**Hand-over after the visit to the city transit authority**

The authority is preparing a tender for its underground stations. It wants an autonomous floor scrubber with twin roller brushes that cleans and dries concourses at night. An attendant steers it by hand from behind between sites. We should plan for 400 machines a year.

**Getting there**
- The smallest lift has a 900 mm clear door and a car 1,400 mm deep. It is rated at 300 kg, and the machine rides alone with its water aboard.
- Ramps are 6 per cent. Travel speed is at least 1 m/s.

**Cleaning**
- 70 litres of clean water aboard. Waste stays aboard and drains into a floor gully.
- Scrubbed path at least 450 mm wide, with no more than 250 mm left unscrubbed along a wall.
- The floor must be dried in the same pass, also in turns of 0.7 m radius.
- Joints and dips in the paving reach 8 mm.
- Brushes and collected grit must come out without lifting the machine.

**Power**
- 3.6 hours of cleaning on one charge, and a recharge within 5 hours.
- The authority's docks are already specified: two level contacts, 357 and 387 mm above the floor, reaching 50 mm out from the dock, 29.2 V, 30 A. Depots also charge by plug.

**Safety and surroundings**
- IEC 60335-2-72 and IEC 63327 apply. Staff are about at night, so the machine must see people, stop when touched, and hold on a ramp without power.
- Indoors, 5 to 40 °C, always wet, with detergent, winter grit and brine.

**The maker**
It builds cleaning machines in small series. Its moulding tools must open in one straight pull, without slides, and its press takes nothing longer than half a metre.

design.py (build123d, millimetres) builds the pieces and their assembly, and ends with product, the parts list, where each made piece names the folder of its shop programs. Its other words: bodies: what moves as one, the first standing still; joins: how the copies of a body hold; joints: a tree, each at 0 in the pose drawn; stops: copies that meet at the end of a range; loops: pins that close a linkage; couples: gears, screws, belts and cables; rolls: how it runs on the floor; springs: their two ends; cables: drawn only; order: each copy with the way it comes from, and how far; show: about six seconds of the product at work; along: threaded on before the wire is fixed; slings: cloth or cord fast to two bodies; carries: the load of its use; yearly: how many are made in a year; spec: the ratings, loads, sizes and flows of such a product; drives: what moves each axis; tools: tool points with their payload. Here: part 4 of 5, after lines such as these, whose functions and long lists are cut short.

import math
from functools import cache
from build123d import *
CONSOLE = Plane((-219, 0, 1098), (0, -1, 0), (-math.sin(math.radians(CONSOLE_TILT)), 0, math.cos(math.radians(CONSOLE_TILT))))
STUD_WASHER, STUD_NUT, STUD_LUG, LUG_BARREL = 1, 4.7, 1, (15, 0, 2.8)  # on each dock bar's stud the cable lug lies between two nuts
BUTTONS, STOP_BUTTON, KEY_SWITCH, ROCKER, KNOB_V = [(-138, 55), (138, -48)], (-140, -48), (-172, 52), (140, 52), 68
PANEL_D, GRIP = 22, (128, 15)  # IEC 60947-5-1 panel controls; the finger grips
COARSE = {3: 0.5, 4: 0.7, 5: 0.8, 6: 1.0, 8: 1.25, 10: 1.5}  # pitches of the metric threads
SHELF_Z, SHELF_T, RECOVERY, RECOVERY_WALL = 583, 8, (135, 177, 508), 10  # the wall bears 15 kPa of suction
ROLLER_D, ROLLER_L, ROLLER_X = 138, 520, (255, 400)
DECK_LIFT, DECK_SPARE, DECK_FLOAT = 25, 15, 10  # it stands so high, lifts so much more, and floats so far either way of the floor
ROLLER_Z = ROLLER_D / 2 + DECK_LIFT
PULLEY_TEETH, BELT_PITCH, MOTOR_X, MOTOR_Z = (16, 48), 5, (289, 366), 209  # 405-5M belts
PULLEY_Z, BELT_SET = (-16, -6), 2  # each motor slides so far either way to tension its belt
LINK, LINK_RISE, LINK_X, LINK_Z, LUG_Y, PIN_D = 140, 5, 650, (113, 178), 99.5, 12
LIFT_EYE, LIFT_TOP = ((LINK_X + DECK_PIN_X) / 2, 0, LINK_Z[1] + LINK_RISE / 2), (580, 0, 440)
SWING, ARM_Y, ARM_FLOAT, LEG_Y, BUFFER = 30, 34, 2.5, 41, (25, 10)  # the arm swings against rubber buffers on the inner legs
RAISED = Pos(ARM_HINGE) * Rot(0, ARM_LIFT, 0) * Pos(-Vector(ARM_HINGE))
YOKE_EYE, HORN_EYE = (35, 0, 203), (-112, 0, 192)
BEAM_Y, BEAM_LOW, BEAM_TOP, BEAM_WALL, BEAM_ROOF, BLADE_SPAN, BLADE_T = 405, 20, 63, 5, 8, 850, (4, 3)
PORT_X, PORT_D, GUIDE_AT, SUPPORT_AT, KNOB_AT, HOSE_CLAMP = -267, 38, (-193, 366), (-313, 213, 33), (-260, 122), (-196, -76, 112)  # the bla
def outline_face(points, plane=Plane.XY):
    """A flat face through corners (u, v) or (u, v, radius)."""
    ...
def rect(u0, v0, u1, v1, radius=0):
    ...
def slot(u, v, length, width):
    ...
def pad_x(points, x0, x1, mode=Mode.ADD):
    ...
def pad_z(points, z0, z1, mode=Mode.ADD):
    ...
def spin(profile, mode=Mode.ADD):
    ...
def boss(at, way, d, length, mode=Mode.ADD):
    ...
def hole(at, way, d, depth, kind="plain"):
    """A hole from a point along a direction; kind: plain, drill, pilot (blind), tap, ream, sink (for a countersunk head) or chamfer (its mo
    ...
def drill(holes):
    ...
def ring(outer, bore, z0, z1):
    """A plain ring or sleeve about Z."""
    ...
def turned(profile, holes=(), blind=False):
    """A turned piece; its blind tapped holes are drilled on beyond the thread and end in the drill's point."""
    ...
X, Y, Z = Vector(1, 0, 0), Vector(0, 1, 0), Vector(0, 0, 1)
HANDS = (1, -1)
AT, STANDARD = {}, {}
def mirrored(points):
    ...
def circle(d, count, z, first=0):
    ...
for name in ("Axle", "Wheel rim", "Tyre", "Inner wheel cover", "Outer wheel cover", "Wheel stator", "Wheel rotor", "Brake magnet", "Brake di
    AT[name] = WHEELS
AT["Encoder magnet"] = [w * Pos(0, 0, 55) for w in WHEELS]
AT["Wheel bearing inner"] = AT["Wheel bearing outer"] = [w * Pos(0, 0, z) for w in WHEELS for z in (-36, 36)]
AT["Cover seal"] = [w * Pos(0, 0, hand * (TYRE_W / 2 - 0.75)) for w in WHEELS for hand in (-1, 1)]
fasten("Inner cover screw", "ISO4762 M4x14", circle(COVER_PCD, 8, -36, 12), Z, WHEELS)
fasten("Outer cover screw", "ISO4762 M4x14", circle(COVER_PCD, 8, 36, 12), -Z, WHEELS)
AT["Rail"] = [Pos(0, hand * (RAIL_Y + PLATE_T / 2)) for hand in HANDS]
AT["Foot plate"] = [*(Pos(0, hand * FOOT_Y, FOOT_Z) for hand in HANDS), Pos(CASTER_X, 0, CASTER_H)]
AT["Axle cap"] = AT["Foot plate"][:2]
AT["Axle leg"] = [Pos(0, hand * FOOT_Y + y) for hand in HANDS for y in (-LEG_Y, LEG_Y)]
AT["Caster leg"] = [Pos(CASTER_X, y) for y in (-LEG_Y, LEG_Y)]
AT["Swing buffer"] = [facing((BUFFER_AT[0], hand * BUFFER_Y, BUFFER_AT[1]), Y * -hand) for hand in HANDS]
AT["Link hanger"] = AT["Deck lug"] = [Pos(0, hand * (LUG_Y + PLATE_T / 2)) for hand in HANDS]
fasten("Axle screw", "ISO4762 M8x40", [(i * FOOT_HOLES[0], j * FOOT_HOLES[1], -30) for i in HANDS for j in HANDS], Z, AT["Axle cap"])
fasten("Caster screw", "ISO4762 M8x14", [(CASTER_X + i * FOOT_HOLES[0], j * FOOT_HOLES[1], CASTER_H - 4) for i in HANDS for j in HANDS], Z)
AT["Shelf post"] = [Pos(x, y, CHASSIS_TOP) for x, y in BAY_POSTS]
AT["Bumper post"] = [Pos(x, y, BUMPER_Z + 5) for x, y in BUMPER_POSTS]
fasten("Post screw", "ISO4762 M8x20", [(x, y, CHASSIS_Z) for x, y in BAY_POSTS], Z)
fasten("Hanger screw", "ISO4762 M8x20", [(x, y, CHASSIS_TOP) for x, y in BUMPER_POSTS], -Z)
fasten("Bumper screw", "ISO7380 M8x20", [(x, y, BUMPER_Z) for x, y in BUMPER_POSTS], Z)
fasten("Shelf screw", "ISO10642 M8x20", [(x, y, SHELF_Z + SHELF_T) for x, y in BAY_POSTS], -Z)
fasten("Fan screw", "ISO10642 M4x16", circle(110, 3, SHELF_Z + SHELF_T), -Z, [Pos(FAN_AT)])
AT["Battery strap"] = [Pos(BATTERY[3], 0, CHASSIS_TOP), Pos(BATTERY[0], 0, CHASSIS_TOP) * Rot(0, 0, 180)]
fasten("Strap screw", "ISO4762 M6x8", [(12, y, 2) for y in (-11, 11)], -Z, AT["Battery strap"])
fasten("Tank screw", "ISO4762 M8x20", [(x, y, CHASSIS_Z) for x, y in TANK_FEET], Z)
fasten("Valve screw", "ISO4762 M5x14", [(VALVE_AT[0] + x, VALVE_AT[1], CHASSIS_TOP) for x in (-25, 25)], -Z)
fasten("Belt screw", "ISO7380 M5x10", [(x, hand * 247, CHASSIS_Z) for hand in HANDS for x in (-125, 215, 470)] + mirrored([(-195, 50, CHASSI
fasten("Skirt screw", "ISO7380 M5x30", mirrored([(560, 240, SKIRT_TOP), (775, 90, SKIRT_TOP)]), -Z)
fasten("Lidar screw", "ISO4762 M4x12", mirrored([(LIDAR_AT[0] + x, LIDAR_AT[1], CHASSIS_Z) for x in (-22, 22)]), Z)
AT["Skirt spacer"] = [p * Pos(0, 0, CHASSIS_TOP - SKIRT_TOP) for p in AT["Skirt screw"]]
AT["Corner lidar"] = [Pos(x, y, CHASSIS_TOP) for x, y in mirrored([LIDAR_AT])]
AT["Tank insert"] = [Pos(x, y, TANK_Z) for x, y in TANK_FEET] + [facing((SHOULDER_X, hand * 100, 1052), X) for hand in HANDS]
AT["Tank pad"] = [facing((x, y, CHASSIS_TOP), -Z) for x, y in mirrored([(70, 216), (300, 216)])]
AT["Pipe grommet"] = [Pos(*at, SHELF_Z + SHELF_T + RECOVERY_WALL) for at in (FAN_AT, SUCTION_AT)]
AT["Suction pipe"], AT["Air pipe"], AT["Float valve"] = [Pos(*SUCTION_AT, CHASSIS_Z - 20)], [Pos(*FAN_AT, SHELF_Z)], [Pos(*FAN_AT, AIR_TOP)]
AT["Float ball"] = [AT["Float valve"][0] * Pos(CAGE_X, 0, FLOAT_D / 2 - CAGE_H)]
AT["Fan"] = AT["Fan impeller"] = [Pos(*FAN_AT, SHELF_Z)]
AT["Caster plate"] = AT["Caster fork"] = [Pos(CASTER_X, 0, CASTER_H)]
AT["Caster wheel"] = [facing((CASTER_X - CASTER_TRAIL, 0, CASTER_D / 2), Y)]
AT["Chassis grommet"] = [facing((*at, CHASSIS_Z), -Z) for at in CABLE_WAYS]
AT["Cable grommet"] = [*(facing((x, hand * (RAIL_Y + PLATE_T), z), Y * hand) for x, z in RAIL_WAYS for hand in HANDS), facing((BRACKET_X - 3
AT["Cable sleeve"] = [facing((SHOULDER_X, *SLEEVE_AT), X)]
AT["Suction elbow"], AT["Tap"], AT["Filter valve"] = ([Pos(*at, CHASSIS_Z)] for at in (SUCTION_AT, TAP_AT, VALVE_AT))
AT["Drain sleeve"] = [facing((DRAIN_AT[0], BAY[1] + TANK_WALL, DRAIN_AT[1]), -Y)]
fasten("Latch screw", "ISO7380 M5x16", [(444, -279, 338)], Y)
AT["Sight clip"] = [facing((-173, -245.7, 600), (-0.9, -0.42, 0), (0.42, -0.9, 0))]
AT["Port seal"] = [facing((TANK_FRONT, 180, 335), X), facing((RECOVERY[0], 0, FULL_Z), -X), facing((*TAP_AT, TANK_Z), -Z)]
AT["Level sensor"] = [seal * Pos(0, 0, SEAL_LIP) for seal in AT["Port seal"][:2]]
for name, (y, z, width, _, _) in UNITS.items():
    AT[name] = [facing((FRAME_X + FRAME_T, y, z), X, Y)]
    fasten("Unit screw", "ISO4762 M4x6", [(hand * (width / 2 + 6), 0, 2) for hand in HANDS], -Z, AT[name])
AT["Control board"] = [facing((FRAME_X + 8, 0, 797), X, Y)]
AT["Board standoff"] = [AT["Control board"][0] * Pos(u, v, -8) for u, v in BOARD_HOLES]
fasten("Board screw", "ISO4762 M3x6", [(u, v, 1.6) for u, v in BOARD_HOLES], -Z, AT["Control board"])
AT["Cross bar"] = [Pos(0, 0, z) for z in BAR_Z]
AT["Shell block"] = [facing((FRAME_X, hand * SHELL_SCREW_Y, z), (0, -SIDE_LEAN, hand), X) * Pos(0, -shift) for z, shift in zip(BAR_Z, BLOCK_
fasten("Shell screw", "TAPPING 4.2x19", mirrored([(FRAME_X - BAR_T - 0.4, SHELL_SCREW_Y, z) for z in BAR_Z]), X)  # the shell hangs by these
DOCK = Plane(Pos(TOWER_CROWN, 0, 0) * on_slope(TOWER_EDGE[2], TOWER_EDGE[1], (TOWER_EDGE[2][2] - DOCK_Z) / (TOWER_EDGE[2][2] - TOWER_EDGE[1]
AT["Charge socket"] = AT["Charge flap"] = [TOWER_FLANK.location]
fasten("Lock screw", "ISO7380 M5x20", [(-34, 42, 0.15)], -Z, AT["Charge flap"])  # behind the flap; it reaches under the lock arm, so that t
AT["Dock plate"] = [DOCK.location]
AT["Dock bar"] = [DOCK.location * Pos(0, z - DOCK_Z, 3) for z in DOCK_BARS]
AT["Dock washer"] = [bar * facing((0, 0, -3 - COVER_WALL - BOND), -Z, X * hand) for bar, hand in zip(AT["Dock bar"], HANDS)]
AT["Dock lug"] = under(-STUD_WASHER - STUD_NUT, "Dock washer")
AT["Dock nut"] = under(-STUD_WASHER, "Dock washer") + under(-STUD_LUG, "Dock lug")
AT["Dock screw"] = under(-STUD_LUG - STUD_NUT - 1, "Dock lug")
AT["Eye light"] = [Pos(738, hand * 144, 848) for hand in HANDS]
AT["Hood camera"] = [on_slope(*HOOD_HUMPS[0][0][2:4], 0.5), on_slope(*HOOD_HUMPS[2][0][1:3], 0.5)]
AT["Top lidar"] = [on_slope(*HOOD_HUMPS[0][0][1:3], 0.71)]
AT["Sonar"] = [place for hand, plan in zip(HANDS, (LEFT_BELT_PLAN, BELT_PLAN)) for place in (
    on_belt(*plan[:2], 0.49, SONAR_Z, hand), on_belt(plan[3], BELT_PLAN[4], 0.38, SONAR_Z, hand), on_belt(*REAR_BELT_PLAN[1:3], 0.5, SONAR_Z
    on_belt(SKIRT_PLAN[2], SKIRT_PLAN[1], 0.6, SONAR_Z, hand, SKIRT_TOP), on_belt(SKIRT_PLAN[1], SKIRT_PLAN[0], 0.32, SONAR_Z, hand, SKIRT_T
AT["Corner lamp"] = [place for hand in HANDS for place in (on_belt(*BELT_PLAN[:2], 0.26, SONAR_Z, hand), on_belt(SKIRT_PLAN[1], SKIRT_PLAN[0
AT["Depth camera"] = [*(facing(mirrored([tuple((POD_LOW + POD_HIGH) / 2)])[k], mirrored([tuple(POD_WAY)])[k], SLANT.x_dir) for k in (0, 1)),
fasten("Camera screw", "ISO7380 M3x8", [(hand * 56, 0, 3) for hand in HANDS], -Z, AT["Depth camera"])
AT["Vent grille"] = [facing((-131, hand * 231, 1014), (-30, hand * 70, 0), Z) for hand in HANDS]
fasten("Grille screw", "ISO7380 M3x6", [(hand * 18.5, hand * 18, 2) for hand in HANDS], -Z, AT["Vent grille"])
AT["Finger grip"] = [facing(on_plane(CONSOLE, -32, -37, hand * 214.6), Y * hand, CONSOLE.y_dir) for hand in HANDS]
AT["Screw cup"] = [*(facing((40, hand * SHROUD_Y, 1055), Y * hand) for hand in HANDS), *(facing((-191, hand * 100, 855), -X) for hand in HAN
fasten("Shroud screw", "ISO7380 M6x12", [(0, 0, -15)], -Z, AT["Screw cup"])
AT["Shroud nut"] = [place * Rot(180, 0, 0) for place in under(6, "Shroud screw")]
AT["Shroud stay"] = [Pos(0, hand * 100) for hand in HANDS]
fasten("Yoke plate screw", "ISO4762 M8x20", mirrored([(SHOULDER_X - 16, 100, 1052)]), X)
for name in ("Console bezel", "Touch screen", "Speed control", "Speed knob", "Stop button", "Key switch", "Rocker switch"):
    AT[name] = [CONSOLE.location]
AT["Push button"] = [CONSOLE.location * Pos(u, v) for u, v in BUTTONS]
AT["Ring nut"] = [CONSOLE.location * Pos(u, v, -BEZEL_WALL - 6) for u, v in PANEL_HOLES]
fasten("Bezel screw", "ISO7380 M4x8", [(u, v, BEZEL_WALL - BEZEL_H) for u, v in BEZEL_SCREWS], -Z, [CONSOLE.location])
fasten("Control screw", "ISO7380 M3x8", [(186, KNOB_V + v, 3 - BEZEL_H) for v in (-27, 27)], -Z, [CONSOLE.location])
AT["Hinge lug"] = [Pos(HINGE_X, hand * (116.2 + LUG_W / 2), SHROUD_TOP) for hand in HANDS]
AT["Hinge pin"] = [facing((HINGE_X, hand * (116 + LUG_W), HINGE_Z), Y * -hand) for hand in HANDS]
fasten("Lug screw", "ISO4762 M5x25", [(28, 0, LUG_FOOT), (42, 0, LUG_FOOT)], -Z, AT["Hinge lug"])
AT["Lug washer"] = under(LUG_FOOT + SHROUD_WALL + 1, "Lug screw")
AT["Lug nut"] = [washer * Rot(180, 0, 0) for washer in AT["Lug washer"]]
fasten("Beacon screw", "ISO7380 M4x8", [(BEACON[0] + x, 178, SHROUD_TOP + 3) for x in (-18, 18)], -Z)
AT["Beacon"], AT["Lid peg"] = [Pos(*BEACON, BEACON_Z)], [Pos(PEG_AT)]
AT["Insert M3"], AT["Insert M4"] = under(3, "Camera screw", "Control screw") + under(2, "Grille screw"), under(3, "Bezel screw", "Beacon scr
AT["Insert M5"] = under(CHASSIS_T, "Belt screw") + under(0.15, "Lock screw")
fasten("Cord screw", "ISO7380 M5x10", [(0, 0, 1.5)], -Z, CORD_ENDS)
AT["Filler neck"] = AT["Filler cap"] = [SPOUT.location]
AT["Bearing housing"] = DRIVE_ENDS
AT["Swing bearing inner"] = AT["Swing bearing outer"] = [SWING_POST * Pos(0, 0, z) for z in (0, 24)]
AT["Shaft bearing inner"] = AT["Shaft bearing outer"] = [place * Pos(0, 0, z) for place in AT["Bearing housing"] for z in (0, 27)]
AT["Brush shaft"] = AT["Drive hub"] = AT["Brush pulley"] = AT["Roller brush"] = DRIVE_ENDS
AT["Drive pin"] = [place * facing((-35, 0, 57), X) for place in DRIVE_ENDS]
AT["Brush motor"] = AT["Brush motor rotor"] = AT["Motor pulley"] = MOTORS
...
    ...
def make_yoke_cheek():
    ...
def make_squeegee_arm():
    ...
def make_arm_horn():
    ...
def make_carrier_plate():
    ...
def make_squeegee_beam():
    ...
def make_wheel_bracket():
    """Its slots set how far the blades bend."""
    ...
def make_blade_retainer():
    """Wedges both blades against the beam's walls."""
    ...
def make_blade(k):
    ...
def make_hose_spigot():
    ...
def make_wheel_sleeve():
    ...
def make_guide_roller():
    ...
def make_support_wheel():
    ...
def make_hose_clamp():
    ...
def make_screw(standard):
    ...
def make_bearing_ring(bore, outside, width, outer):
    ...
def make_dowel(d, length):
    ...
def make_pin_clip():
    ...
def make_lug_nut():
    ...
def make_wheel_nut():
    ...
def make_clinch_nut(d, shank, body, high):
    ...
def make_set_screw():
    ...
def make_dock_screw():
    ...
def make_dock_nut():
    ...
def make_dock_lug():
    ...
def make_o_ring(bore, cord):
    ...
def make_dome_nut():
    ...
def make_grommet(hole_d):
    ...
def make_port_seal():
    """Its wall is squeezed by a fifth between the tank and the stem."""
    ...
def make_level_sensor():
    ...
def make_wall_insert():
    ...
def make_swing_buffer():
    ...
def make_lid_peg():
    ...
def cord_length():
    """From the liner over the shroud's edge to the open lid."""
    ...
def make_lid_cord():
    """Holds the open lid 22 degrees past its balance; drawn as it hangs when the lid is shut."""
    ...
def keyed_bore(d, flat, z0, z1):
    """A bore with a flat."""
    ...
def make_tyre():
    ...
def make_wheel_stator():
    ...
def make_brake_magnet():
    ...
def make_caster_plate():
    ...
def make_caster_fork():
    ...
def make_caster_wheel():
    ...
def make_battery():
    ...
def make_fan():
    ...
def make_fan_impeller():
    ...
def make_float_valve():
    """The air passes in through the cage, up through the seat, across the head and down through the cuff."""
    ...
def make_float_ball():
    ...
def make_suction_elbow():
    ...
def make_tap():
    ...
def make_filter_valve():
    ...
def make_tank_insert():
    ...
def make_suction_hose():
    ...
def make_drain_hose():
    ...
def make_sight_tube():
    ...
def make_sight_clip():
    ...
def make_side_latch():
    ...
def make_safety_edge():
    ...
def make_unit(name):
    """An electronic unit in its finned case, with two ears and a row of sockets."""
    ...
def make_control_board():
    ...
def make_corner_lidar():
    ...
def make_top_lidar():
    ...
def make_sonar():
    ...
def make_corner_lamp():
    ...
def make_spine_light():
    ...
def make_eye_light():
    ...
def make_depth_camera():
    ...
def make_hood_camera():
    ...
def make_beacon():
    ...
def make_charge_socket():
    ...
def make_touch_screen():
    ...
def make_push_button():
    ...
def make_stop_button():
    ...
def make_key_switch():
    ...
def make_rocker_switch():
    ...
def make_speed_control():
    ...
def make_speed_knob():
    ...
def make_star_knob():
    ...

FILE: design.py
def make_roller_brush():
    rows, core = 10, 38
    section = [(r * math.cos(a), r * math.sin(a)) for k in range(rows) for r, off in ((core, -9), (ROLLER_D / 2 - 0.2, -8), (ROLLER_D / 2 - 0.2, 8), (core, 9)) for a in [math.radians(360 * k / rows + off)]]
    with BuildPart() as roller:
        add(Solid.extrude_linear_with_rotation(outline_face(section, Plane.XY.offset(2)), (0, 0, 2), (0, 0, ROLLER_L), 150))
        boss((0, 0, 0), Z, 60.3, ROLLER_L + 4, Mode.SUBTRACT)
        pad_z(rect(-35.5, -3.1, 35.5, 3.1), 0, 61, Mode.SUBTRACT)
    return roller.part


def make_brush_motor():
    with BuildPart() as motor:
        spin([(4.05, -4), (15, -4), (15, 0), (35, 0), (35, 160, 5), (0, 160), (0, 130), (4.05, 130)])
        pad_z(rect(-12, 30, 12, 40, 2), 120, 150)
        drill([hole(at, Z, 4, 10) for at in circle(50, 4, 0, 45)])
    return motor.part


def make_brush_motor_rotor():
    with BuildPart() as shaft:
        spin(rect(0, -17, 4, 129.9))
        pad_z(rect(-5, 3.5, 5, 5), -17, -4.5, Mode.SUBTRACT)
    return shaft.part


def pulley_radius(teeth):
    return teeth * BELT_PITCH / math.tau - 0.57  # HTD 5M


def make_pulley(teeth, bore, flat, flange=0):
    z0, z1 = PULLEY_Z
    with BuildPart() as pulley:
        spin(rect(0, z0, pulley_radius(teeth), z1))
        drill([hole(at, Z, 3, z1 - z0) for at in circle(2 * pulley_radius(teeth) - 1, teeth, z0)])
        for z in (z0 - 1, z1) if flange else ():
            spin(rect(0, z, flange / 2, z + 1))
        keyed_bore(bore + 0.04, flat + 0.05, z0 - 1, z1 + 1)
        boss((0, flat, (z0 + z1) / 2), Y, 4, pulley_radius(teeth), Mode.SUBTRACT)
    return pulley.part


def make_toothed_belt():
    span = math.hypot(ROLLER_X[0] - MOTOR_X[0], MOTOR_Z - ROLLER_Z)
    with BuildPart() as belt:
        for back, mode in ((1.7, Mode.ADD), (0, Mode.SUBTRACT)):
            small, large = (pulley_radius(teeth) + back for teeth in PULLEY_TEETH)
            c = (large - small) / span
            s = math.sqrt(1 - c * c)
            arcs = [Edge.make_three_point_arc((x + r * c, r * s, 0.5), (x + way * r, 0, 0.5), (x + r * c, -r * s, 0.5)) for x, r, way in ((0, large, -1), (span, small, 1))]
            extrude(Face(Wire([*arcs, *(Edge.make_line(arcs[0] @ k, arcs[1] @ k) for k in (0, 1))])), 9, dir=Z, mode=mode)
    return belt.part


def eye(z, radius, way, half=9, lost=0):
    """lost: how far the pin can run in toward the actuator."""
    root = z + way * (radius + 3 + lost)
    pad_x([(-radius + 2, root), (-radius, z - way * radius, radius - 1), (radius, z - way * radius, radius - 1), (radius - 2, root)], -half, half)
    pad_x(slot(0, z + way * lost / 2, PIN_D + 0.1, PIN_D + 0.1 + lost), -half, half, Mode.SUBTRACT)


def make_deck_actuator():
    with BuildPart() as case:
        pad_z(rect(-20, -66, 20, 16, 14), 14, 50)
        spin([(0, 50), (16, 50), (16, 200), (9.05, 200), (9.05, 70), (0, 70)])
        boss((0, -46, 50), Z, 38, 90)
        eye(0, 12, 1, 10)
    return case.part


def make_squeegee_actuator():
    with BuildPart() as case:
        spin([(0, 12), (14, 12), (14, 112), (7.05, 112), (7.05, 50), (0, 50)])
        eye(0, 10, 1)
    return case.part


def make_actuator_rod(d, start, length, radius, lost):
    with BuildPart() as rod:
        boss((0, 0, start), Z, d, length - start - radius - lost)
        eye(length, radius, -1, lost=lost)
    return rod.part


def make_guide_stud():
    return turned([(0, -40), (3.4, -40), (4, -39.4), (4, 0), (0, 0)])

# ---------------------------------------------------------------- assembly
def copies(name, piece):
    return [place * piece for place in AT.get(name, [Location()])]


def screws(name):
    return copies(name, make_screw(STANDARD[name]))


if __name__ == "__main__":
    assembly = Compound(children=[
        *copies("Solution tank", make_solution_tank()),  # Solution tank
        *copies("Bay liner", make_bay_liner()),  # Bay liner
        *copies("Recovery tank", make_recovery_tank()),  # Recovery tank
        *copies("Shroud", make_shroud()),  # Shroud
        *copies("Lid", make_lid()),  # Lid
        *copies("Cable sleeve", make_tube("Cable sleeve")),  # Cable sleeve
        *copies("Drain sleeve", make_tube("Drain sleeve")),  # Drain sleeve
        *copies("Filler neck", make_filler_neck()),  # Filler neck
        *copies("Filler cap", make_filler_cap()),  # Filler cap
        *copies("Hose clip", make_hose_clip()),  # Hose clip
        *copies("Latch hood", make_latch_hood()),  # Latch hood
        *copies("Screw cup", make_screw_cup()),  # Screw cup
        *copies("Vent grille", make_vent_grille()),  # Vent grille
        *copies("Finger grip", make_finger_grip()),  # Finger grip
        *copies("Console bezel", make_console_bezel()),  # Console bezel
        *copies("Beacon bracket", make_beacon_bracket()),  # Beacon bracket
        *copies("Hinge lug", make_hinge_lug()),  # Hinge lug
        *copies("Tower shell", make_tower_shell()),  # Tower shell
        *copies("Fascia", make_fascia()),  # Fascia
        *copies("Sensor hood", make_sensor_hood()),  # Sensor hood
        *copies("Shell block", make_shell_block()),  # Shell block
        *copies("Charge flap", make_charge_flap()),  # Charge flap
        *copies("Dock plate", make_dock_plate()),  # Dock plate
        *copies("Dock bar", make_dock_bar()),  # Dock bar
        *copies("Left belt", make_left_belt()),  # Left belt
        *copies("Right belt", make_right_belt()),  # Right belt
        *copies("Rear belt", make_rear_belt()),  # Rear belt
        *copies("Front skirt", make_front_skirt()),  # Front skirt
        *copies("Chassis plate", make_chassis_plate()),  # Chassis plate
        *copies("Rail", make_rail()),  # Rail
        *copies("Axle leg", make_axle_leg()),  # Axle leg
        *copies("Caster leg", make_caster_leg()),  # Caster leg
        *copies("Foot plate", make_foot_plate()),  # Foot plate
        *copies("Link hanger", make_link_hanger()),  # Link hanger
        *copies("Tower frame", make_tower_frame()),  # Tower frame
        *copies("Cross bar", make_cross_bar()),  # Cross bar
        *copies("Lock arm", make_lock_arm()),  # Lock arm
        *copies("Bumper bar", make_bumper_bar()),  # Bumper bar
        *copies("Axle cap", make_axle_cap()),  # Axle cap
        *copies("Shelf post", make_shelf_post()),  # Shelf post
        *copies("Bumper post", make_bumper_post()),  # Bumper post
        *copies("Battery strap", make_battery_strap()),  # Battery strap
        *copies("Shroud bracket", make_shroud_bracket()),  # Shroud bracket
        *copies("Shroud stay", make_shroud_stay()),  # Shroud stay
        *copies("Shelf", make_shelf()),  # Shelf
        *copies("Skirt spacer", make_tube("Skirt spacer")),  # Skirt spacer
        *copies("Suction pipe", make_tube("Suction pipe")),  # Suction pipe
        *copies("Air pipe", make_tube("Air pipe")),  # Air pipe
        *copies("Axle", make_axle()),  # Axle
        *copies("Wheel rim", make_wheel_rim()),  # Wheel rim
        *copies("Inner wheel cover", make_inner_wheel_cover()),  # Inner wheel cover
        *copies("Outer wheel cover", make_outer_wheel_cover()),  # Outer wheel cover
        *copies("Deck housing", make_deck_housing()),  # Deck housing
        *copies("Drive plate", make_drive_plate()),  # Drive plate
        *copies("Arch plate", make_arch_plate()),  # Arch plate
        *copies("Deck lug", make_deck_lug()),  # Deck lug
        *copies("Roller lug", make_roller_lug()),  # Roller lug
        *copies("Idler door", make_idler_door()),  # Idler door
        *copies("Door guard", make_door_guard()),  # Door guard
        *copies("Skirt rail", make_skirt_rail()),  # Skirt rail
        *copies("Clamp strip", make_clamp_strip()),  # Clamp strip
        *copies("Link frame", make_link_frame()),  # Link frame
        *copies("Drive cover", make_drive_cover()),  # Drive cover
        *copies("Debris tray", make_debris_tray()),  # Debris tray
        *copies("Spray bar", make_spray_bar()),  # Spray bar
        *copies("Bearing housing", make_bearing_housing()),  # Bearing housing
        *copies("Brush shaft", make_brush_shaft()),  # Brush shaft
        *copies("Drive hub", make_drive_hub()),  # Drive hub
        *copies("Idler stub", make_idler_stub()),  # Idler stub
        *copies("Idler hub", make_idler_hub()),  # Idler hub
        *copies("Side skirt", make_side_skirt()),  # Side skirt
        *copies("Guard spacer", make_tube("Guard spacer")),  # Guard spacer
        *copies("Left rail spacer", make_tube("Left rail spacer")),  # Left rail spacer
        *copies("Right rail spacer", make_tube("Right rail spacer")),  # Right rail spacer
        *copies("Link spacer", make_tube("Link spacer")),  # Link spacer
        *copies("Yoke spacer", make_tube("Yoke spacer")),  # Yoke spacer
        *copies("Link pin", make_pin("Link pin")),  # Link pin
        *copies("Yoke pin", make_pin("Yoke pin")),  # Yoke pin
        *copies("Horn pin", make_pin("Horn pin")),  # Horn pin
        *copies("Swing shaft", make_swing_shaft()),  # Swing shaft
        *copies("Swing housing", make_swing_housing()),  # Swing housing
        *copies("Centring spring", make_centring_spring()),  # Centring spring
        *copies("Yoke plate", make_yoke_plate()),  # Yoke plate
        *copies("Yoke cheek", make_yoke_cheek()),  # Yoke cheek
        *copies("Spring lug", make_spring_lug()),  # Spring lug
        *copies("Squeegee arm", make_squeegee_arm()),  # Squeegee arm
        *copies("Arm horn", make_arm_horn()),  # Arm horn
        *copies("Carrier plate", make_carrier_plate()),  # Carrier plate
        *copies("Arm boss", make_tube("Arm boss")),  # Arm boss
        *copies("Squeegee beam", make_squeegee_beam()),  # Squeegee beam
        *copies("Wheel bracket", make_wheel_bracket()),  # Wheel bracket
        *copies("Blade retainer", make_blade_retainer()),  # Blade retainer
        *copies("Rear blade", make_blade(0)),  # Rear blade
        *copies("Front blade", make_blade(1)),  # Front blade
        *copies("Hose spigot", make_hose_spigot()),  # Hose spigot
        *copies("Wheel sleeve", make_wheel_sleeve()),  # Wheel sleeve
        *copies("Guide roller", make_guide_roller()),  # Guide roller
        *copies("Support wheel", make_support_wheel()),  # Support wheel
        *copies("Hose clamp", make_hose_clamp()),  # Hose clamp
        *copies("Control board", make_control_board()),  # Control board
        *copies("Tyre", make_tyre()),  # Tyre
        *copies("Wheel stator", make_wheel_stator()),  # Wheel stator
        *copies("Wheel rotor", ring(143.94, 134, -15, 15)),  # Wheel rotor
        *copies("Brake magnet", make_brake_magnet()),  # Brake magnet
        *copies("Brake disc", ring(125, 44, 24, 26)),  # Brake disc
        *copies("Wheel encoder", ring(20, 4, 50, 53)),  # Wheel encoder
        *copies("Encoder magnet", turned(rect(0, 0, 3, 3))),  # Encoder magnet
        *copies("Axle seal", ring(32.2, 19.6, -42, -37)),  # Axle seal
        *copies("Cover seal", make_o_ring(144, 1.5)),  # Cover seal
        *copies("Swing bearing inner", make_bearing_ring(20, 42, 12, False)),  # Swing bearing inner
        *copies("Swing bearing outer", make_bearing_ring(20, 42, 12, True)),  # Swing bearing outer
        *copies("Swing buffer", make_swing_buffer()),  # Swing buffer
        *copies("Wheel bearing inner", make_bearing_ring(20, 42, 12, False)),  # Wheel bearing inner
        *copies("Wheel bearing outer", make_bearing_ring(20, 42, 12, True)),  # Wheel bearing outer
        *copies("Shaft bearing inner", make_bearing_ring(15, 32, 9, False)),  # Shaft bearing inner
        *copies("Shaft bearing outer", make_bearing_ring(15, 32, 9, True)),  # Shaft bearing outer
        *copies("Idler bearing inner", make_bearing_ring(15, 35, 11, False)),  # Idler bearing inner
        *copies("Idler bearing outer", make_bearing_ring(15, 35, 11, True)),  # Idler bearing outer
        *copies("Caster plate", make_caster_plate()),  # Caster plate
        *copies("Caster fork", make_caster_fork()),  # Caster fork
        *copies("Caster wheel", make_caster_wheel()),  # Caster wheel
        *copies("Battery", make_battery()),  # Battery
        *copies("Fan", make_fan()),  # Fan
        *copies("Fan impeller", make_fan_impeller()),  # Fan impeller
        *copies("Lid gasket", make_lid_gasket()),  # Lid gasket
        *copies("Float valve", make_float_valve()),  # Float valve
        *copies("Float ball", make_float_ball()),  # Float ball
        *copies("Pipe grommet", turned([(19.5, -RECOVERY_WALL), (24.6, -RECOVERY_WALL), (24.6, 0), (28, 0), (28, 4), (19.5, 4)])),  # Pipe grommet
        *copies("Chassis grommet", make_grommet(30)),  # Chassis grommet
        *copies("Cable grommet", make_grommet(26)),  # Cable grommet
        *copies("Suction elbow", make_suction_elbow()),  # Suction elbow
        *copies("Tap", make_tap()),  # Tap
        *copies("Filter valve", make_filter_valve()),  # Filter valve
        *copies("Bar plug", turned([(0, -10), (3.8, -10), (4.45, -7), (4.45, 0), (7, 0), (7, 2), (0, 2)])),  # Bar plug
        *copies("Bar inlet", turned([(2, -2), (3, -2), (3, 0), (5, 0), (5, 16), (5.4, 16), (4.6, 22), (2, 22)])),  # Bar inlet
        *copies("Tank insert", make_tank_insert()),  # Tank insert
        *copies("Tank pad", turned([(0, -10), (12.6, -10), (15, 0), (0, 0)])),  # Tank pad
        *copies("Level sensor", make_level_sensor()),  # Level sensor
        *copies("Port seal", make_port_seal()),  # Port seal
        *copies("Wall insert", make_wall_insert()),  # Wall insert
        *copies("Lid cord", make_lid_cord()),  # Lid cord
        *copies("Lid peg", make_lid_peg()),  # Lid peg
        *copies("Insert M3", ring(4, 3, -4, 0)),  # Insert M3
        *copies("Insert M4", ring(5, 4, -4, 0)),  # Insert M4
        *copies("Insert M5", ring(6, 5, -4, 0)),  # Insert M5
        *copies("Shroud nut", make_clinch_nut(6, 8.7, 11, 4)),  # Shroud nut
        *copies("Strip nut", make_clinch_nut(4, 5.4, 7.9, 2)),  # Strip nut
        *copies("Wheel nut", make_wheel_nut()),  # Wheel nut
        *copies("Set screw", make_set_screw()),  # Set screw
        *copies("Suction hose", make_suction_hose()),  # Suction hose
        *copies("Drain hose", make_drain_hose()),  # Drain hose
        *copies("Sight tube", make_sight_tube()),  # Sight tube
        *copies("Sight clip", make_sight_clip()),  # Sight clip
        *copies("Side latch", make_side_latch()),  # Side latch
        *copies("Safety edge", make_safety_edge()),  # Safety edge
        *copies("Computer", make_unit("Computer")),  # Computer
        *copies("Wheel driver", make_unit("Wheel driver")),  # Wheel driver
        *copies("Brush driver", make_unit("Brush driver")),  # Brush driver
        *copies("Converter", make_unit("Converter")),  # Converter
        *copies("Contactor", make_unit("Contactor")),  # Contactor
        *copies("Main fuse", make_unit("Main fuse")),  # Main fuse
        *copies("Board standoff", ring(4.2, 3, 0, 8)),  # Board standoff
        *copies("Corner lidar", make_corner_lidar()),  # Corner lidar
        *copies("Top lidar", make_top_lidar()),  # Top lidar
        *copies("Sonar", make_sonar()),  # Sonar
        *copies("Depth camera", make_depth_camera()),  # Depth camera
        *copies("Hood camera", make_hood_camera()),  # Hood camera
        *copies("Corner lamp", make_corner_lamp()),  # Corner lamp
        *copies("Spine light", make_spine_light()),  # Spine light
        *copies("Eye light", make_eye_light()),  # Eye light
        *copies("Beacon", make_beacon()),  # Beacon
        *copies("Charge socket", make_charge_socket()),  # Charge socket
        *copies("Touch screen", make_touch_screen()),  # Touch screen
        *copies("Push button", make_push_button()),  # Push button
        *copies("Stop button", make_stop_button()),  # Stop button
        *copies("Key switch", make_key_switch()),  # Key switch
        *copies("Ring nut", ring(29, PANEL_D, 0, 6)),  # Ring nut
        *copies("Lug washer", ring(10, 5.3, 0, 1)),  # Lug washer
        *copies("Lug nut", make_lug_nut()),  # Lug nut
        *copies("Rocker switch", make_rocker_switch()),  # Rocker switch
        *copies("Speed control", make_speed_control()),  # Speed control
        *copies("Speed knob", make_speed_knob()),  # Speed knob
        *copies("Hinge pin", make_dowel(8.08, 40)),  # Hinge pin
        *copies("Roller brush", make_roller_brush()),  # Roller brush
        *copies("Drive pin", make_dowel(6.08, 70)),  # Drive pin
        *copies("Brush motor", make_brush_motor()),  # Brush motor
        *copies("Brush motor rotor", make_brush_motor_rotor()),  # Brush motor rotor
        *copies("Motor pulley", make_pulley(PULLEY_TEETH[0], 8, 3.5, 29)),  # Motor pulley
        *copies("Brush pulley", make_pulley(PULLEY_TEETH[1], 15, SHAFT_FLAT[0])),  # Brush pulley
        *copies("Toothed belt", make_toothed_belt()),  # Toothed belt
        *copies("Pin bush", turned([(6.04, -6), (7.04, -6), (7.04, 0), (10, 0), (10, 1), (6.04, 1)])),  # Pin bush
        *copies("Pin clip", make_pin_clip()),  # Pin clip
        *copies("Deck actuator", make_deck_actuator()),  # Deck actuator
        *copies("Deck actuator rod", make_actuator_rod(18, 90, (Vector(LIFT_TOP) - Vector(LIFT_EYE)).length, 12, DECK_FLOAT)),  # Deck actuator rod
        *copies("Squeegee actuator", make_squeegee_actuator()),  # Squeegee actuator
        *copies("Squeegee actuator rod", make_actuator_rod(14, 54, (HORN_RAISED - Vector(YOKE_EYE)).length, 10, 2 * ARM_FLOAT)),  # Squeegee actuator rod
        *copies("Star knob", make_star_knob()),  # Star knob
        *copies("Guide stud", make_guide_stud()),  # Guide stud
        *copies("Dome nut", make_dome_nut()),  # Dome nut
        *copies("Wheel washer", ring(16, 8.4, 0, 1.6)),  # Wheel washer
        *copies("Dock screw", make_dock_screw()),  # Dock screw
        *copies("Dock washer", ring(10, 5.3, 0, STUD_WASHER)),  # Dock washer
        *copies("Dock nut", make_dock_nut()),  # Dock nut
        *copies("Dock lug", make_dock_lug()),  # Dock lug
        *screws("Inner cover screw"),  # Inner cover screw
        *screws("Outer cover screw"),  # Outer cover screw
        *screws("Axle screw"),  # Axle screw
        *screws("Caster screw"),  # Caster screw
        *screws("Post screw"),  # Post screw
        *screws("Hanger screw"),  # Hanger screw
        *screws("Bumper screw"),  # Bumper screw
        *screws("Shelf screw"),  # Shelf screw
        *screws("Fan screw"),  # Fan screw
        *screws("Strap screw"),  # Strap screw
        *screws("Tank screw"),  # Tank screw
        *screws("Valve screw"),  # Valve screw
        *screws("Belt screw"),  # Belt screw
        *screws("Skirt screw"),  # Skirt screw
        *screws("Lidar screw"),  # Lidar screw
        *screws("Latch screw"),  # Latch screw
        *screws("Unit screw"),  # Unit screw
        *screws("Board screw"),  # Board screw
        *screws("Shell screw"),  # Shell screw
        *screws("Lock screw"),  # Lock screw
        *screws("Camera screw"),  # Camera screw
        *screws("Grille screw"),  # Grille screw
        *screws("Shroud screw"),  # Shroud screw
        *screws("Yoke plate screw"),  # Yoke plate screw
        *screws("Bezel screw"),  # Bezel screw
        *screws("Control screw"),  # Control screw
        *screws("Lug screw"),  # Lug screw
        *screws("Beacon screw"),  # Beacon screw
        *screws("Cord screw"),  # Cord screw
        *screws("Housing screw"),  # Housing screw
        *screws("Pivot screw"),  # Pivot screw
        *screws("Motor screw"),  # Motor screw
        *screws("Stub screw"),  # Stub screw
        *screws("Door screw"),  # Door screw
        *screws("Guard screw"),  # Guard screw
        *screws("Drive cover screw"),  # Drive cover screw
        *screws("Left rail screw"),  # Left rail screw
        *screws("Right rail screw"),  # Right rail screw
        *screws("Strip screw"),  # Strip screw
        *screws("Yoke screw"),  # Yoke screw
        *screws("Blade screw"),  # Blade screw
        *screws("Retainer screw"),  # Retainer screw
        *screws("Bracket screw"),  # Bracket screw
        *screws("Clamp screw"),  # Clamp screw
        *screws("Wheel screw"),  # Wheel screw
        *screws("Clip screw"),  # Clip screw
    ])

# ---------------------------------------------------------------- product
STEEL, STAINLESS, SHAFTING, ALUMINIUM, ACETAL = "mild steel S235", "stainless steel 304", "stainless steel 303", "aluminium 6061-T6", "acetal (POM)"
PIN_STEEL = "stainless steel 420"
GREY, DARK, BLACK, BLUE, WHITE, POWDER, ZINC, INOX = "#80868c plastic", "#3d3f3e plastic", "#17181a plastic", "#3a9bd5 plastic", "white plastic", "black paint", "zinc steel", "stainless steel"


def made(name, material, finish, **more):
    return name, {"folder": name.lower().replace(" ", "_"), "material": material, "finish": finish, **more}


def bought(name, what, finish=None, grams=None, **more):
    return name, {"bought": what, **{key: value for key, value in (("finish", finish), ("grams", grams)) if value}, **more}


def xyz(v):
    return [round(c, 4) + 0 for c in v]


def tapped(points, way, d, depth):
    return [{"male": False, "d": d, "pitch": COARSE[d], "from": xyz(p), "to": xyz(Vector(p) + way * depth)} for p in points]


def panel_thread(at, end=-14, male=True):
    return [{"male": male, "d": PANEL_D, "pitch": 1, "from": [*at, 0], "to": [*at, end]}]


PIECES = dict([
    made("Solution tank", "HDPE", GREY),
    made("Bay liner", "HDPE", GREY),
    made("Recovery tank", "HDPE", GREY),
    made("Shroud", "HDPE", GREY),
    made("Lid", "HDPE", GREY),
    made("Cable sleeve", "HDPE", GREY),
    made("Drain sleeve", "HDPE", GREY),
    made("Filler neck", "HDPE", GREY),
    made("Filler cap", "TPU", BLUE),
    made("Hose clip", ACETAL, GREY),
    made("Latch hood", "HDPE", GREY),
    made("Screw cup", ALUMINIUM, "black anodise"),
    made("Vent grille", "ABS", DARK),
    made("Finger grip", "TPU", DARK),
    made("Console bezel", "ABS", DARK),
    made("Beacon bracket", "ABS", GREY),
    made("Hinge lug", ALUMINIUM, "#80868c paint"),
    made("Tower shell", "ABS", GREY),
    made("Fascia", "ABS", BLACK),
    made("Sensor hood", "ABS", BLACK),
    made("Shell block", "ABS", GREY),
    made("Charge flap", "TPU", DARK),
    made("Dock plate", "ABS", BLACK),
    made("Dock bar", "copper", "copper"),
    made("Left belt", "ABS", GREY),
    made("Right belt", "ABS", GREY),
    made("Rear belt", "ABS", GREY),
    made("Front skirt", "ABS", GREY),
    made("Chassis plate", STEEL, POWDER),
    made("Rail", STEEL, POWDER),
    made("Axle leg", STEEL, POWDER),
    made("Caster leg", STEEL, POWDER),
    made("Foot plate", STEEL, POWDER),
    made("Link hanger", STEEL, POWDER),
    made("Tower frame", STEEL, POWDER),
    made("Cross bar", STEEL, POWDER),
    made("Lock arm", STEEL, POWDER),
    made("Bumper bar", STEEL, POWDER),
    made("Axle cap", STEEL, ZINC),
    made("Shelf post", STEEL, ZINC),
    made("Bumper post", STEEL, ZINC),
    made("Battery strap", STEEL, ZINC),
    made("Shroud bracket", STEEL, ZINC),
    made("Shroud stay", STEEL, ZINC),
    made("Shelf", ALUMINIUM, "aluminium"),
    made("Skirt spacer", ALUMINIUM, "aluminium"),
    made("Suction pipe", "PVC", GREY),

    made("Air pipe", "PVC", GREY),
    made("Axle", "steel C45", ZINC),
    made("Wheel rim", ALUMINIUM, "aluminium"),
    made("Inner wheel cover", ALUMINIUM, "aluminium"),
    made("Outer wheel cover", ALUMINIUM, "aluminium"),
    made("Deck housing", STEEL, POWDER),
    made("Drive plate", STEEL, POWDER),
    made("Arch plate", STEEL, POWDER),
    made("Deck lug", STEEL, POWDER),
    made("Roller lug", STEEL, POWDER),
    made("Idler door", STEEL, POWDER),
    made("Door guard", STEEL, POWDER),
    made("Skirt rail", STEEL, POWDER),
    made("Clamp strip", STEEL, POWDER),
    made("Link frame", STEEL, POWDER),
    made("Drive cover", "ABS", BLACK),
    made("Debris tray", STAINLESS, INOX),
    made("Spray bar", STAINLESS, INOX),
    made("Bearing housing", ALUMINIUM, "aluminium"),
    made("Brush shaft", SHAFTING, INOX),
    made("Drive hub", ACETAL, BLACK),
    made("Idler stub", SHAFTING, INOX),
    made("Idler hub", ALUMINIUM, "aluminium"),
    made("Side skirt", "rubber NR", "#c0393f rubber"),
    made("Guard spacer", ALUMINIUM, "aluminium"),
    made("Left rail spacer", ALUMINIUM, "aluminium"),
    made("Right rail spacer", ALUMINIUM, "aluminium"),
    made("Link spacer", ALUMINIUM, "aluminium"),
    made("Yoke spacer", ALUMINIUM, "aluminium"),
    made("Link pin", PIN_STEEL, INOX),
    made("Yoke pin", PIN_STEEL, INOX),
    made("Horn pin", PIN_STEEL, INOX),
    made("Swing shaft", SHAFTING, INOX),
    made("Swing housing", ALUMINIUM, "aluminium"),
    made("Centring spring", STAINLESS, INOX),
    made("Yoke plate", STEEL, POWDER),
    made("Yoke cheek", STEEL, POWDER),
    made("Spring lug", STEEL, POWDER),
    made("Squeegee arm", STEEL, POWDER),
    made("Arm horn", STEEL, POWDER),
    made("Carrier plate", STEEL, POWDER),
    made("Arm boss", STEEL, POWDER),
    made("Squeegee beam", "aluminium A356", "aluminium", threads=tapped([(x, y, BEAM_TOP) for x, y in mirrored([GUIDE_AT])], -Z, 8, BEAM_ROOF)),
    made("Wheel bracket", STAINLESS, INOX),
    made("Blade retainer", ACETAL, BLACK),
    made("Rear blade", "rubber NR", "#2a7fae rubber"),
    made("Front blade", "rubber NR", "#2a7fae rubber"),
    made("Hose spigot", ALUMINIUM, "aluminium"),
    made("Wheel sleeve", SHAFTING, INOX),
    made("Guide roller", ACETAL, GREY),
    made("Support wheel", ACETAL, GREY),
    made("Hose clamp", ACETAL, BLACK),
    made("Control board", "FR4", "green plastic"),
    bought("Tyre", "press-on polyurethane tyre 200 x 60 for a 170 rim", "#66686a rubber", 620, material="rubber"),
    bought("Wheel stator", "frameless outrunner motor 144 x 30, 24 V 250 W", "copper", 2100),
    bought("Wheel rotor", "frameless outrunner motor 144 x 30, 24 V 250 W", "steel", 650),
    bought("Brake magnet", "permanent-magnet holding brake 125, 24 V 25 Nm", "steel", 680),
    bought("Brake disc", "permanent-magnet holding brake 125, 24 V 25 Nm", "steel", 170),
    bought("Wheel encoder", "magnetic encoder module 4096 counts, 5 V", "green plastic", 3),
    bought("Encoder magnet", "MAGNET 6x3"),
    bought("Axle seal", "shaft seal 20 x 32 x 5 NBR", "black rubber", 5, material="rubber NBR"),
    bought("Cover seal", "ORING 144x1.5", material="rubber NBR"),
    bought("Swing bearing inner", "BEARING 6004"),
    bought("Swing bearing outer", "BEARING 6004"),
    bought("Swing buffer", "rubber buffer 25 x 10 with M6 x 12 stainless stud", "black rubber", 10, material="rubber NR", threads=[{"male": True, "d": 6, "pitch": COARSE[6], "from": [0, 0, 0], "to": [0, 0, -12]}]),
    bought("Wheel bearing inner", "BEARING 6004"),
    bought("Wheel bearing outer", "BEARING 6004"),
    bought("Shaft bearing inner", "BEARING 6002"),
    bought("Shaft bearing outer", "BEARING 6002"),
    bought("Idler bearing inner", "BEARING 6202"),
    bought("Idler bearing outer", "BEARING 6202"),
    bought("Caster plate", "twin-wheel swivel castor 100 mm, 200 kg", ZINC, 550),
    bought("Caster fork", "twin-wheel swivel castor 100 mm, 200 kg", ZINC, 620),
    bought("Caster wheel", "twin-wheel swivel castor 100 mm, 200 kg", "black rubber", 600),
    bought("Battery", "LiFePO4 battery 25.6 V 120 Ah with management board and thermistors", BLACK, 26000),
    bought("Fan", "brushless vacuum motor 24 V 500 W with fan, inlet gasket and driver", BLACK, 1900, threads=tapped(circle(110, 3, 0), -Z, 4, 10)),
    bought("Fan impeller", "brushless vacuum motor 24 V 500 W with fan, inlet gasket and driver", "aluminium", 350),
    bought("Lid gasket", "push-in tank seal 272 x 292, EPDM foam", "black rubber", 30, material="foam"),
    bought("Float valve", "ball float shut-off with hanging filter cage and push-on cuff for 40 pipe", "white plastic", 90, material="TPE"),
    bought("Float ball", "ball float shut-off with hanging filter cage and push-on cuff for 40 pipe", "white plastic", 18, material="PP"),
    bought("Pipe grommet", "pipe grommet 40 for a 48 hole, EPDM", "black rubber", 12, material="rubber EPDM"),
    bought("Chassis grommet", "cable grommet for a 30 hole, EPDM", "black rubber", 3, material="rubber EPDM"),
    bought("Cable grommet", "cable grommet for a 26 hole, EPDM", "black rubber", 2, material="rubber EPDM"),
    bought("Suction elbow", "PVC elbow 40 with 38 hose tail", GREY, 70, material="PVC"),
    bought("Tap", "tank tap with barbed 16 stem and 10 hose tail", BLACK, 80, material="PP"),
    bought("Filter valve", "strainer with solenoid valve 24 V 8 W", BLACK, 260, threads=tapped([(-25, 0, 0), (25, 0, 0)], -Z, 5, 11)),
    bought("Bar plug", "rubber plug for 10 x 1 tube", "black rubber", 1, material="rubber EPDM"),
    bought("Bar inlet", "weld-on hose tail 10, stainless", INOX, 6, material=STAINLESS),
    bought("Tank insert", "spin-weld boss with M8 insert", GREY, 22, material="HDPE", threads=tapped([(0, 0, -10)], Z, 8, 18)),
    bought("Tank pad", "FOOT 30x10"),
    bought("Level sensor", "optical level switch 24 V, open collector, with barbed 16 stem", BLACK, 20),
    bought("Port seal", "tank grommet 16 for a 22 hole, EPDM", "black rubber", 3, material="rubber EPDM"),
    bought("Wall insert", "closed spin-weld plug 12 with M5 insert", GREY, 4, material="HDPE", threads=tapped([(0, 0, 0)], -Z, 5, 11)),
    bought("Lid cord", f"lanyard, polyester cord 3 x {cord_length()} with eyelets", BLACK, 8, material="cord"),
    bought("Lid peg", "push-in peg for an 8 hole", GREY, 1, material="PA6"),
    bought("Insert M3", "INSERT M3x4"),
    bought("Insert M4", "INSERT M4x4"),
    bought("Insert M5", "INSERT M5x4"),
    bought("Shroud nut", "CLINCH M6"),
    bought("Strip nut", "CLINCH M4", INOX),
    bought("Wheel nut", "ISO4032 M8 stainless", INOX),
    bought("Set screw", "ISO4026 M4x6 A2", INOX),
    bought("Suction hose", "ribbed suction hose 38 with cuffs", "black rubber", 160, material="TPU"),
    bought("Drain hose", "drain hose 38 with elbow, squeeze cuff and cap", "#3c3e40 rubber", 260, material="rubber EPDM"),
    bought("Sight tube", "reinforced sight tube 20 with barbed ends", "#a9bccb plastic", 130, material="TPU"),
    bought("Sight clip", "screw-on hose clip 22", BLACK, 4, material="PA6"),
    bought("Side latch", "lever latch", INOX, 45),
    bought("Safety edge", "rubber safety edge 22 x 27, two channels, 24 V", "black rubber", 700, material="rubber EPDM"),
    bought("Computer", "navigation computer 12 V 40 W with inertial unit and radios", "aluminium", 1300),
    bought("Wheel driver", "two-channel servo driver 24 V 2 x 30 A with brake outputs", "aluminium", 520),
    bought("Brush driver", "five-channel motor driver 24 V, current-limited at 3 x 25 A and 2 x 8 A", "aluminium", 420),
    bought("Converter", "DC converter 24 V to 12 V 10 A", "aluminium", 240),
    bought("Contactor", "contactor 24 V 125 A", BLACK, 430),
    bought("Main fuse", "fuse block with 100 A, 40 A and 10 A fuses and a 50 A ideal (MOSFET) charging diode", BLACK, 90),
    bought("Board standoff", "STANDOFF M3x8"),
    bought("Corner lidar", "2D lidar 12 V 4 W", BLACK, 190, threads=tapped([(-22, 0, 0), (22, 0, 0)], Z, 4, 8)),
    bought("Top lidar", "3D lidar 12 V 7 W", BLACK, 265),
    bought("Sonar", "ultrasonic pair 12 V with RS-485, push-in", BLACK, 25),
    bought("Depth camera", "depth camera 5 V 2 W, flanged", BLACK, 95),
    bought("Hood camera", "depth camera 5 V 2 W, flush", BLACK, 45),
    bought("Corner lamp", "LED marker lamp 24 V 1 W, push-in", WHITE, 15),
    bought("Spine light", "LED light bar 24 V 3 W, 226 mm", WHITE, 25),
    bought("Eye light", "LED light bar 24 V 1 W, 84 mm", WHITE, 12),
    bought("Beacon", "LED beacon 24 V 5 W", "#e89a18 plastic", 150),
    bought("Charge socket", "charging socket 29.2 V 30 A with pilot contact", BLACK, 80),
    bought("Touch screen", "touch screen 10.1 in, 12 V 8 W", "#9fb0cf plastic", 750),
    bought("Push button", "push button 22 mm, 24 V", "#9cc79a plastic", 30, threads=panel_thread((0, 0))),
    bought("Stop button", "emergency stop 22 mm, two channels", "#b3202c plastic", 50, threads=panel_thread(STOP_BUTTON)),
    bought("Key switch", "key switch 22 mm, 24 V", "chrome", 55, threads=panel_thread(KEY_SWITCH)),
    bought("Ring nut", "ring nut M22 x 1", BLACK, 3, threads=panel_thread((0, 0), 6, False)),
    bought("Lug washer", "ISO7089 M5", INOX),
    bought("Lug nut", "ISO7040 M5 stainless", INOX),
    bought("Rocker switch", "direction rocker 20 x 38, 24 V", BLACK, 25),
    bought("Speed control", "speed potentiometer 5k with friction knob", BLACK, 60),
    bought("Speed knob", "speed potentiometer 5k with friction knob", BLUE, 25),
    bought("Hinge pin", "grooved pin ISO 8741 8 x 40, stainless", INOX, 16),
    bought("Roller brush", "roller brush 138 x 520, nylon", "#d9d6c8 plastic", 1400, material="PA6"),
    bought("Drive pin", "coiled spring pin ISO 8750 6 x 70, stainless", INOX, 11),
    bought("Brush motor", "brushless motor 24 V 200 W 1800 rpm", BLACK, 2400, threads=tapped(circle(50, 4, 0, 45), Z, 4, 10)),
    bought("Brush motor rotor", "brushless motor 24 V 200 W 1800 rpm", "steel", 60),
    bought("Motor pulley", "pulley HTD 5M 16 teeth, flanged, D bore 8", "aluminium", 12, threads=tapped([(0, 11, sum(PULLEY_Z) / 2)], -Y, 4, 7.4)),
    bought("Brush pulley", "pulley HTD 5M 48 teeth, D bore 15", "aluminium", 110, threads=tapped([(0, 36, sum(PULLEY_Z) / 2)], -Y, 4, 29.4)),
    bought("Toothed belt", "toothed belt 405-5M-9", "black rubber", 15, material="rubber CR"),
    bought("Pin bush", "flanged polymer bush 12 x 14 x 7", DARK, 1, material="acetal (POM)"),
    bought("Pin clip", "DIN6799 10", INOX),
    bought("Deck actuator", "linear actuator 24 V 750 N, self-locking, with end switches and slotted eye", "aluminium", 1050),
    bought("Deck actuator rod", "linear actuator 24 V 750 N, self-locking, with end switches and slotted eye", "chrome", 250),
    bought("Squeegee actuator", "in-line actuator 24 V 400 N, self-locking, with end switches and slotted eye", "aluminium", 260),
    bought("Squeegee actuator rod", "in-line actuator 24 V 400 N, self-locking, with end switches and slotted eye", "chrome", 80),
    bought("Star knob", "star knob 50 with M8 x 14 stud", BLACK, 45, threads=[{"male": True, "d": 8, "pitch": COARSE[8], "from": [0, 0, 0], "to": [0, 0, -14]}]),
    bought("Guide stud", "ROD M8x40 A2", INOX),
    bought("Dome nut", "DIN1587 M8 stainless", INOX),
    bought("Wheel washer", "ISO7089 M8", INOX),
    bought("Dock screw", "ISO4026 M5x25 brass", "brass"),
    bought("Dock washer", "ISO7089 M5", INOX),
    bought("Dock nut", "ISO4032 M5 brass", "brass"),
    bought("Dock lug", "ring cable lug DIN 46234 5-6, tinned copper", "zinc steel", 2, material="copper"),
    *(bought(name, standard, INOX) for name, standard in STANDARD.items()),
])


def every(*names):
    return [f"{name}-{k + 1}" for name in names for k in range(len(AT.get(name, [0])))]


def nth(name, *numbers):
    return [f"{name}-{k}" for k in numbers]


def share(k, parts, *names):
    """The k-th of so many equal shares of each kind's copies."""
    return [copy for name in names for all_ in [every(name)] for copy in all_[k * len(all_) // parts:(k + 1) * len(all_) // parts]]


def joined(kind, first, second):
    """Joins each of the first copies to its share of the second."""
    first, second = (every(c) if isinstance(c, str) else c for c in (first, second))
    return [[copy, second[k * len(second) // len(first)], kind] for k, copy in enumerate(first)]


def frame_of(copy):
    name, number = copy.rsplit("-", 1)
    return Plane(AT.get(name, [Location()])[int(number) - 1] if name in AT else Location())


def put(copies, way=None, travel=100):
    return [{"put": every(copies) if isinstance(copies, str) else copies, **({"from": xyz(way), "travel": travel} if way else {})}]


def pushed(copies, travel=40, sense=1):
    """Steps that bring copies in along their own axes."""
    ways = {}
    for copy in every(copies) if isinstance(copies, str) else copies:
        ways.setdefault(tuple(xyz(frame_of(copy).z_dir * sense)), []).append(copy)
    return [step for way, alike in ways.items() for step in put(alike, Vector(way), travel)]


def group(name, steps, way, travel):
    return [{"group": name, "steps": steps}, *put(["@" + name], way, travel)]


def bearing(kind, k, sense):
    return pushed(nth(kind + " bearing inner", k) + nth(kind + " bearing outer", k), 80, sense)


def pinned(pin, clips, travel=260):
    return pushed([pin], travel) + put(nth("Pin clip", *clips), Z, 25)


def wheel_order(k):
    part, out = lambda *names: share(k, 2, *names), Y * HANDS[k]
    inner = [*put(part("Inner wheel cover")), *pushed(part("Axle seal"), 20, -1), *bearing("Wheel", 2 * k + 1, 1), *pushed(nth("Cover seal", 2 * k + 1), 20)]
    outer = [*put(part("Outer wheel cover")), *pushed(part("Encoder magnet"), 50, -1), *bearing("Wheel", 2 * k + 2, -1), *pushed(part("Brake disc"), 20, -1), *pushed(nth("Cover seal", 2 * k + 2), 20, -1)]
    rim = [*put(part("Wheel rim")), *pushed(part("Tyre"), 70), *pushed(part("Wheel rotor"), 60)]
    steps = [
        *put(part("Axle")), *(step for name in ("Wheel stator", "Brake magnet", "Wheel encoder") for step in pushed(part(name), 80)),
        *group(f"inner cover {k + 1}", inner, -out, 110), *group(f"rim {k + 1}", rim, out, 100), *pushed(part("Inner cover screw"), 20), *group(f"outer cover {k + 1}", outer, out, 40), *pushed(part("Outer cover screw"), 20)]
    return [*group(f"wheel {k + 1}", steps, -Z, 250), *put(part("Axle cap"), -Z, 60), *pushed(part("Axle screw"), 50)]


def spindle_order(housing, shaft, kind, k, way, travel, *more):
    shaft_steps = [*put([shaft]), *bearing(kind, 2 * k + 1, -1), *bearing(kind, 2 * k + 2, 1)]
    steps = [*put([housing]), *group(shaft.lower(), shaft_steps, -frame_of(shaft).z_dir, 90), *more]
    return group(housing.lower(), steps, way, travel)


def roller_order(k):
    part = lambda *names: share(k, 2, *names)
    return [
        *spindle_order(f"Bearing housing-{k + 1}", f"Brush shaft-{k + 1}", "Shaft", k, -Y, 60, *pushed(part("Drive hub")), *pushed(part("Drive pin"), 80)), *pushed(part("Housing screw"), 20),
        *put(part("Brush motor", "Brush motor rotor"), -Y, 30), *pushed(part("Motor screw"), 20), *pushed(part("Motor pulley"), 20, -1), *pushed(nth("Set screw", k + 1), 15),
        {"put": part("Toothed belt"), "path": [xyz(frame_of(f"Toothed belt-{k + 1}").x_dir * 12), [0, 20, 0]]},
        *group(f"pulley {k + 1}", [*put(part("Brush pulley")), *pushed(nth("Set screw", k + 3))], Y, 20)]


def idler_order(k):
    hub = [*put(nth("Idler hub", k + 1)), *bearing("Idler", k + 1, -1)]
    return [*put(nth("Idler stub", k + 1), Y, 20), *pushed(nth("Stub screw", k + 1), 20), *group(f"idler {k + 1}", hub, Y, 50)]


def skirt_order(k):
    part, out = lambda *names: share(k, 2, *names), Y * HANDS[k]
    steps = [*put(part("Skirt rail")), *pushed(part("Strip nut"), 10), *put(part("Side skirt"), out, 20), *put(part("Clamp strip"), out, 20), *pushed(part("Strip screw"), 20)]
    return [*pushed(("Left", "Right")[k] + " rail spacer"), *group(f"side skirt {k + 1}", steps, out, 40), *pushed(("Left", "Right")[k] + " rail screw", 50)]


def cover_order(cover, way, travel, sonars, lamps=(), inserts=()):
    return group(cover.lower(), [*put(cover), *pushed(nth("Insert M5", *inserts), 10), *pushed(nth("Sonar", *sonars)), *pushed(nth("Corner lamp", *lamps))], way, travel)


def dock_order(k):
    bar = [*put(nth("Dock bar", k + 1)), *pushed(nth("Dock screw", k + 1), 20)]
    stack = nth("Dock washer", k + 1) + nth("Dock nut", k + 1) + nth("Dock lug", k + 1) + nth("Dock nut", k + 3)
    return [*group(f"dock bar {k + 1}", bar, DOCK.z_dir, 40), *(step for copy in stack for step in pushed([copy], 20))]


def one_by_one(names, way, travel):
    return [step for name in names for step in put(name, way, travel)]


UP, AHEAD = Plane(RAISED).z_dir, Plane(RAISED).x_dir
DECK_ORDER = [
    *put("Deck housing"), *put("Drive plate", Y), *put("Arch plate", -Y), *put("Deck lug", X), *put("Roller lug", X), *put(nth("Pin bush", 5, 7), Y, 20), *put(nth("Pin bush", 6, 8), -Y, 20),
    *put("Spray bar", -Y, 560), *pushed("Bar plug", 20), *pushed("Bar inlet", 20), *roller_order(0), *roller_order(1), *put("Drive cover", Y, 30), *pushed("Drive cover screw", 30),
    *put("Roller brush", -Y, 560), *put("Debris tray", -Y, 560),
    *group("door", [*put("Idler door"), *idler_order(0), *idler_order(1), *pushed("Guard spacer", 20), *put("Door guard", -Y, 30), *pushed("Guard screw", 30)], -Y, 60), *pushed("Door screw", 20), *skirt_order(0), *skirt_order(1),
    *put(nth("Wheel sleeve", 5), Z, 30), *put(nth("Support wheel", 3), Z, 30), *put(nth("Wheel washer", 5), Z, 20), *pushed(nth("Wheel screw", 3)), *pushed(nth("Wheel nut", 3), 15, -1)]
ARM_ORDER = [*put("Squeegee arm"), *put("Arm boss", AHEAD, 30), *put("Arm horn", UP, 30), *put("Carrier plate", -UP, 30), *put(nth("Pin bush", 9), Y, 20), *put(nth("Pin bush", 10), -Y, 20), *put("Hose clamp", UP), *pushed("Clamp screw", 20)]
YOKE_ORDER = [
    *put("Yoke plate"), *put("Yoke cheek", -Z), *put(nth("Spring lug", 1), Z, 30), *put(every("Squeegee actuator", "Squeegee actuator rod"), -Z, 100), *put("Yoke spacer", X, 70), *pinned("Yoke pin-2", (15, 16), 100),
    *group("arm", ARM_ORDER, -Z, 100), *pinned("Yoke pin-1", (13, 14), 100), *pinned("Horn pin-1", (17, 18), 40)]
BEAM_ORDER = [
    *put("Squeegee beam"), *pushed("Hose spigot"), *put("Rear blade", -UP, 60), *put("Front blade", -UP, 60), *put("Blade retainer", -UP, 70), *pushed("Retainer screw"), *pushed("Blade screw", 25), *pushed("Guide stud", 20), *put("Wheel bracket", -AHEAD, 60), *pushed("Bracket screw", 20),
    *pushed(nth("Wheel sleeve", 1, 2, 3, 4)), *pushed("Guide roller", 50), *pushed(nth("Support wheel", 1, 2), 22), *pushed(nth("Wheel washer", 1, 2, 3, 4), 20), *pushed("Dome nut", 20), *pushed(nth("Wheel screw", 1, 2), 36), *pushed(nth("Wheel nut", 1, 2), 12, -1)]
SHELL_ORDER = [
    *put("Tower shell"), *put("Fascia", -X, 300), *put("Sensor hood", (X + Z).normalized(), 100), *pushed("Hood camera"), *pushed("Top lidar"), *put("Spine light", X, 30), *put("Eye light", X, 30),
    *put("Shell block", -X, 50), *pushed("Shell screw", 20), *pushed("Charge socket"), *pushed(nth("Insert M5", 11), 10), *pushed("Dock plate"), *dock_order(0), *dock_order(1)]
TANK_ORDER = [
    *put("Solution tank"), *put("Bay liner", Z, 900), *pushed(nth("Wall insert", 1, 2, 3, 4), 30), *pushed(nth("Cord screw", 1), 20), *pushed("Drain sleeve", 60), *put("Latch hood", -Y, 40), *put("Side latch", -Y, 40), *pushed("Latch screw"), *pushed("Cable sleeve", 50, -1), *pushed("Tank insert", 30, -1), *pushed(nth("Port seal", 1, 3), 15), *put("Tap", -Z, 30), *pushed(nth("Level sensor", 1)),
    *pushed("Filler neck"), *pushed("Filler cap"), *pushed("Sight clip", 20), *put("Sight tube", -X, 50), *put("Hose clip", -Y, 70), *pushed("Clip screw", 70)]
RECOVERY_ORDER = [*put("Recovery tank"), *pushed(nth("Port seal", 2), 15), *pushed(nth("Level sensor", 2)), *pushed("Pipe grommet", 560), *put("Lid gasket", Z, 20)]
BEZEL_ORDER = [*put("Console bezel"), *pushed("Touch screen", 50, -1), *(step for name in ("Push button", "Stop button", "Key switch", "Rocker switch") for step in pushed(name, 50)), *pushed("Ring nut", 45, -1)]
SHROUD_ORDER = [
    *put("Shroud"), *pushed("Insert M3", 10), *pushed("Insert M4", 10), *pushed("Depth camera"), *pushed("Camera screw", 20), *pushed("Vent grille", 20), *pushed("Grille screw", 20), *pushed("Finger grip", 20), *group("console", BEZEL_ORDER, CONSOLE.z_dir, 60), *pushed("Bezel screw"),
    *put(every("Speed control", "Speed knob"), CONSOLE.z_dir, 50), *pushed("Control screw", 50), *put("Hinge lug", Z, 20), *pushed("Lug screw", 25), *({"put": every(name), "path": [[0, 0, -100], [300, 0, 0]]} for name in ("Lug washer", "Lug nut")), *put("Beacon bracket", Z, 50), *pushed("Beacon screw", 20), *pushed("Beacon", 20)]
LID_ORDER = [*put("Lid"), *pushed(nth("Wall insert", 5), 20), *pushed("Lid peg", 15), *pushed(nth("Cord screw", 2), 12)]
ORDER = [
    *put("Chassis plate"), *one_by_one(("Rail", "Axle leg", "Caster leg", "Link hanger", "Foot plate"), -Z, 100), *put("Tower frame", Z), *put("Cross bar", -X, 30), *put("Lock arm", -Y, 30), *put(nth("Spring lug", 2), -Z, 30), *pushed("Swing buffer", 20), *pushed("Board standoff", 20, -1),
    *put(nth("Pin bush", 1, 3), Y, 20), *put(nth("Pin bush", 2, 4), -Y, 20), *pushed("Chassis grommet", 20), *pushed(nth("Cable grommet", 1, 2, 3, 4), 15),
    *spindle_order("Swing housing-1", "Swing shaft-1", "Swing", 0, -Z, 100), *pushed("Pivot screw", 20), *group("yoke", YOKE_ORDER, -Z, 200), *pushed("Yoke screw", 120), *put("Centring spring", Y, 30), *put("Tank pad", Z, 20),
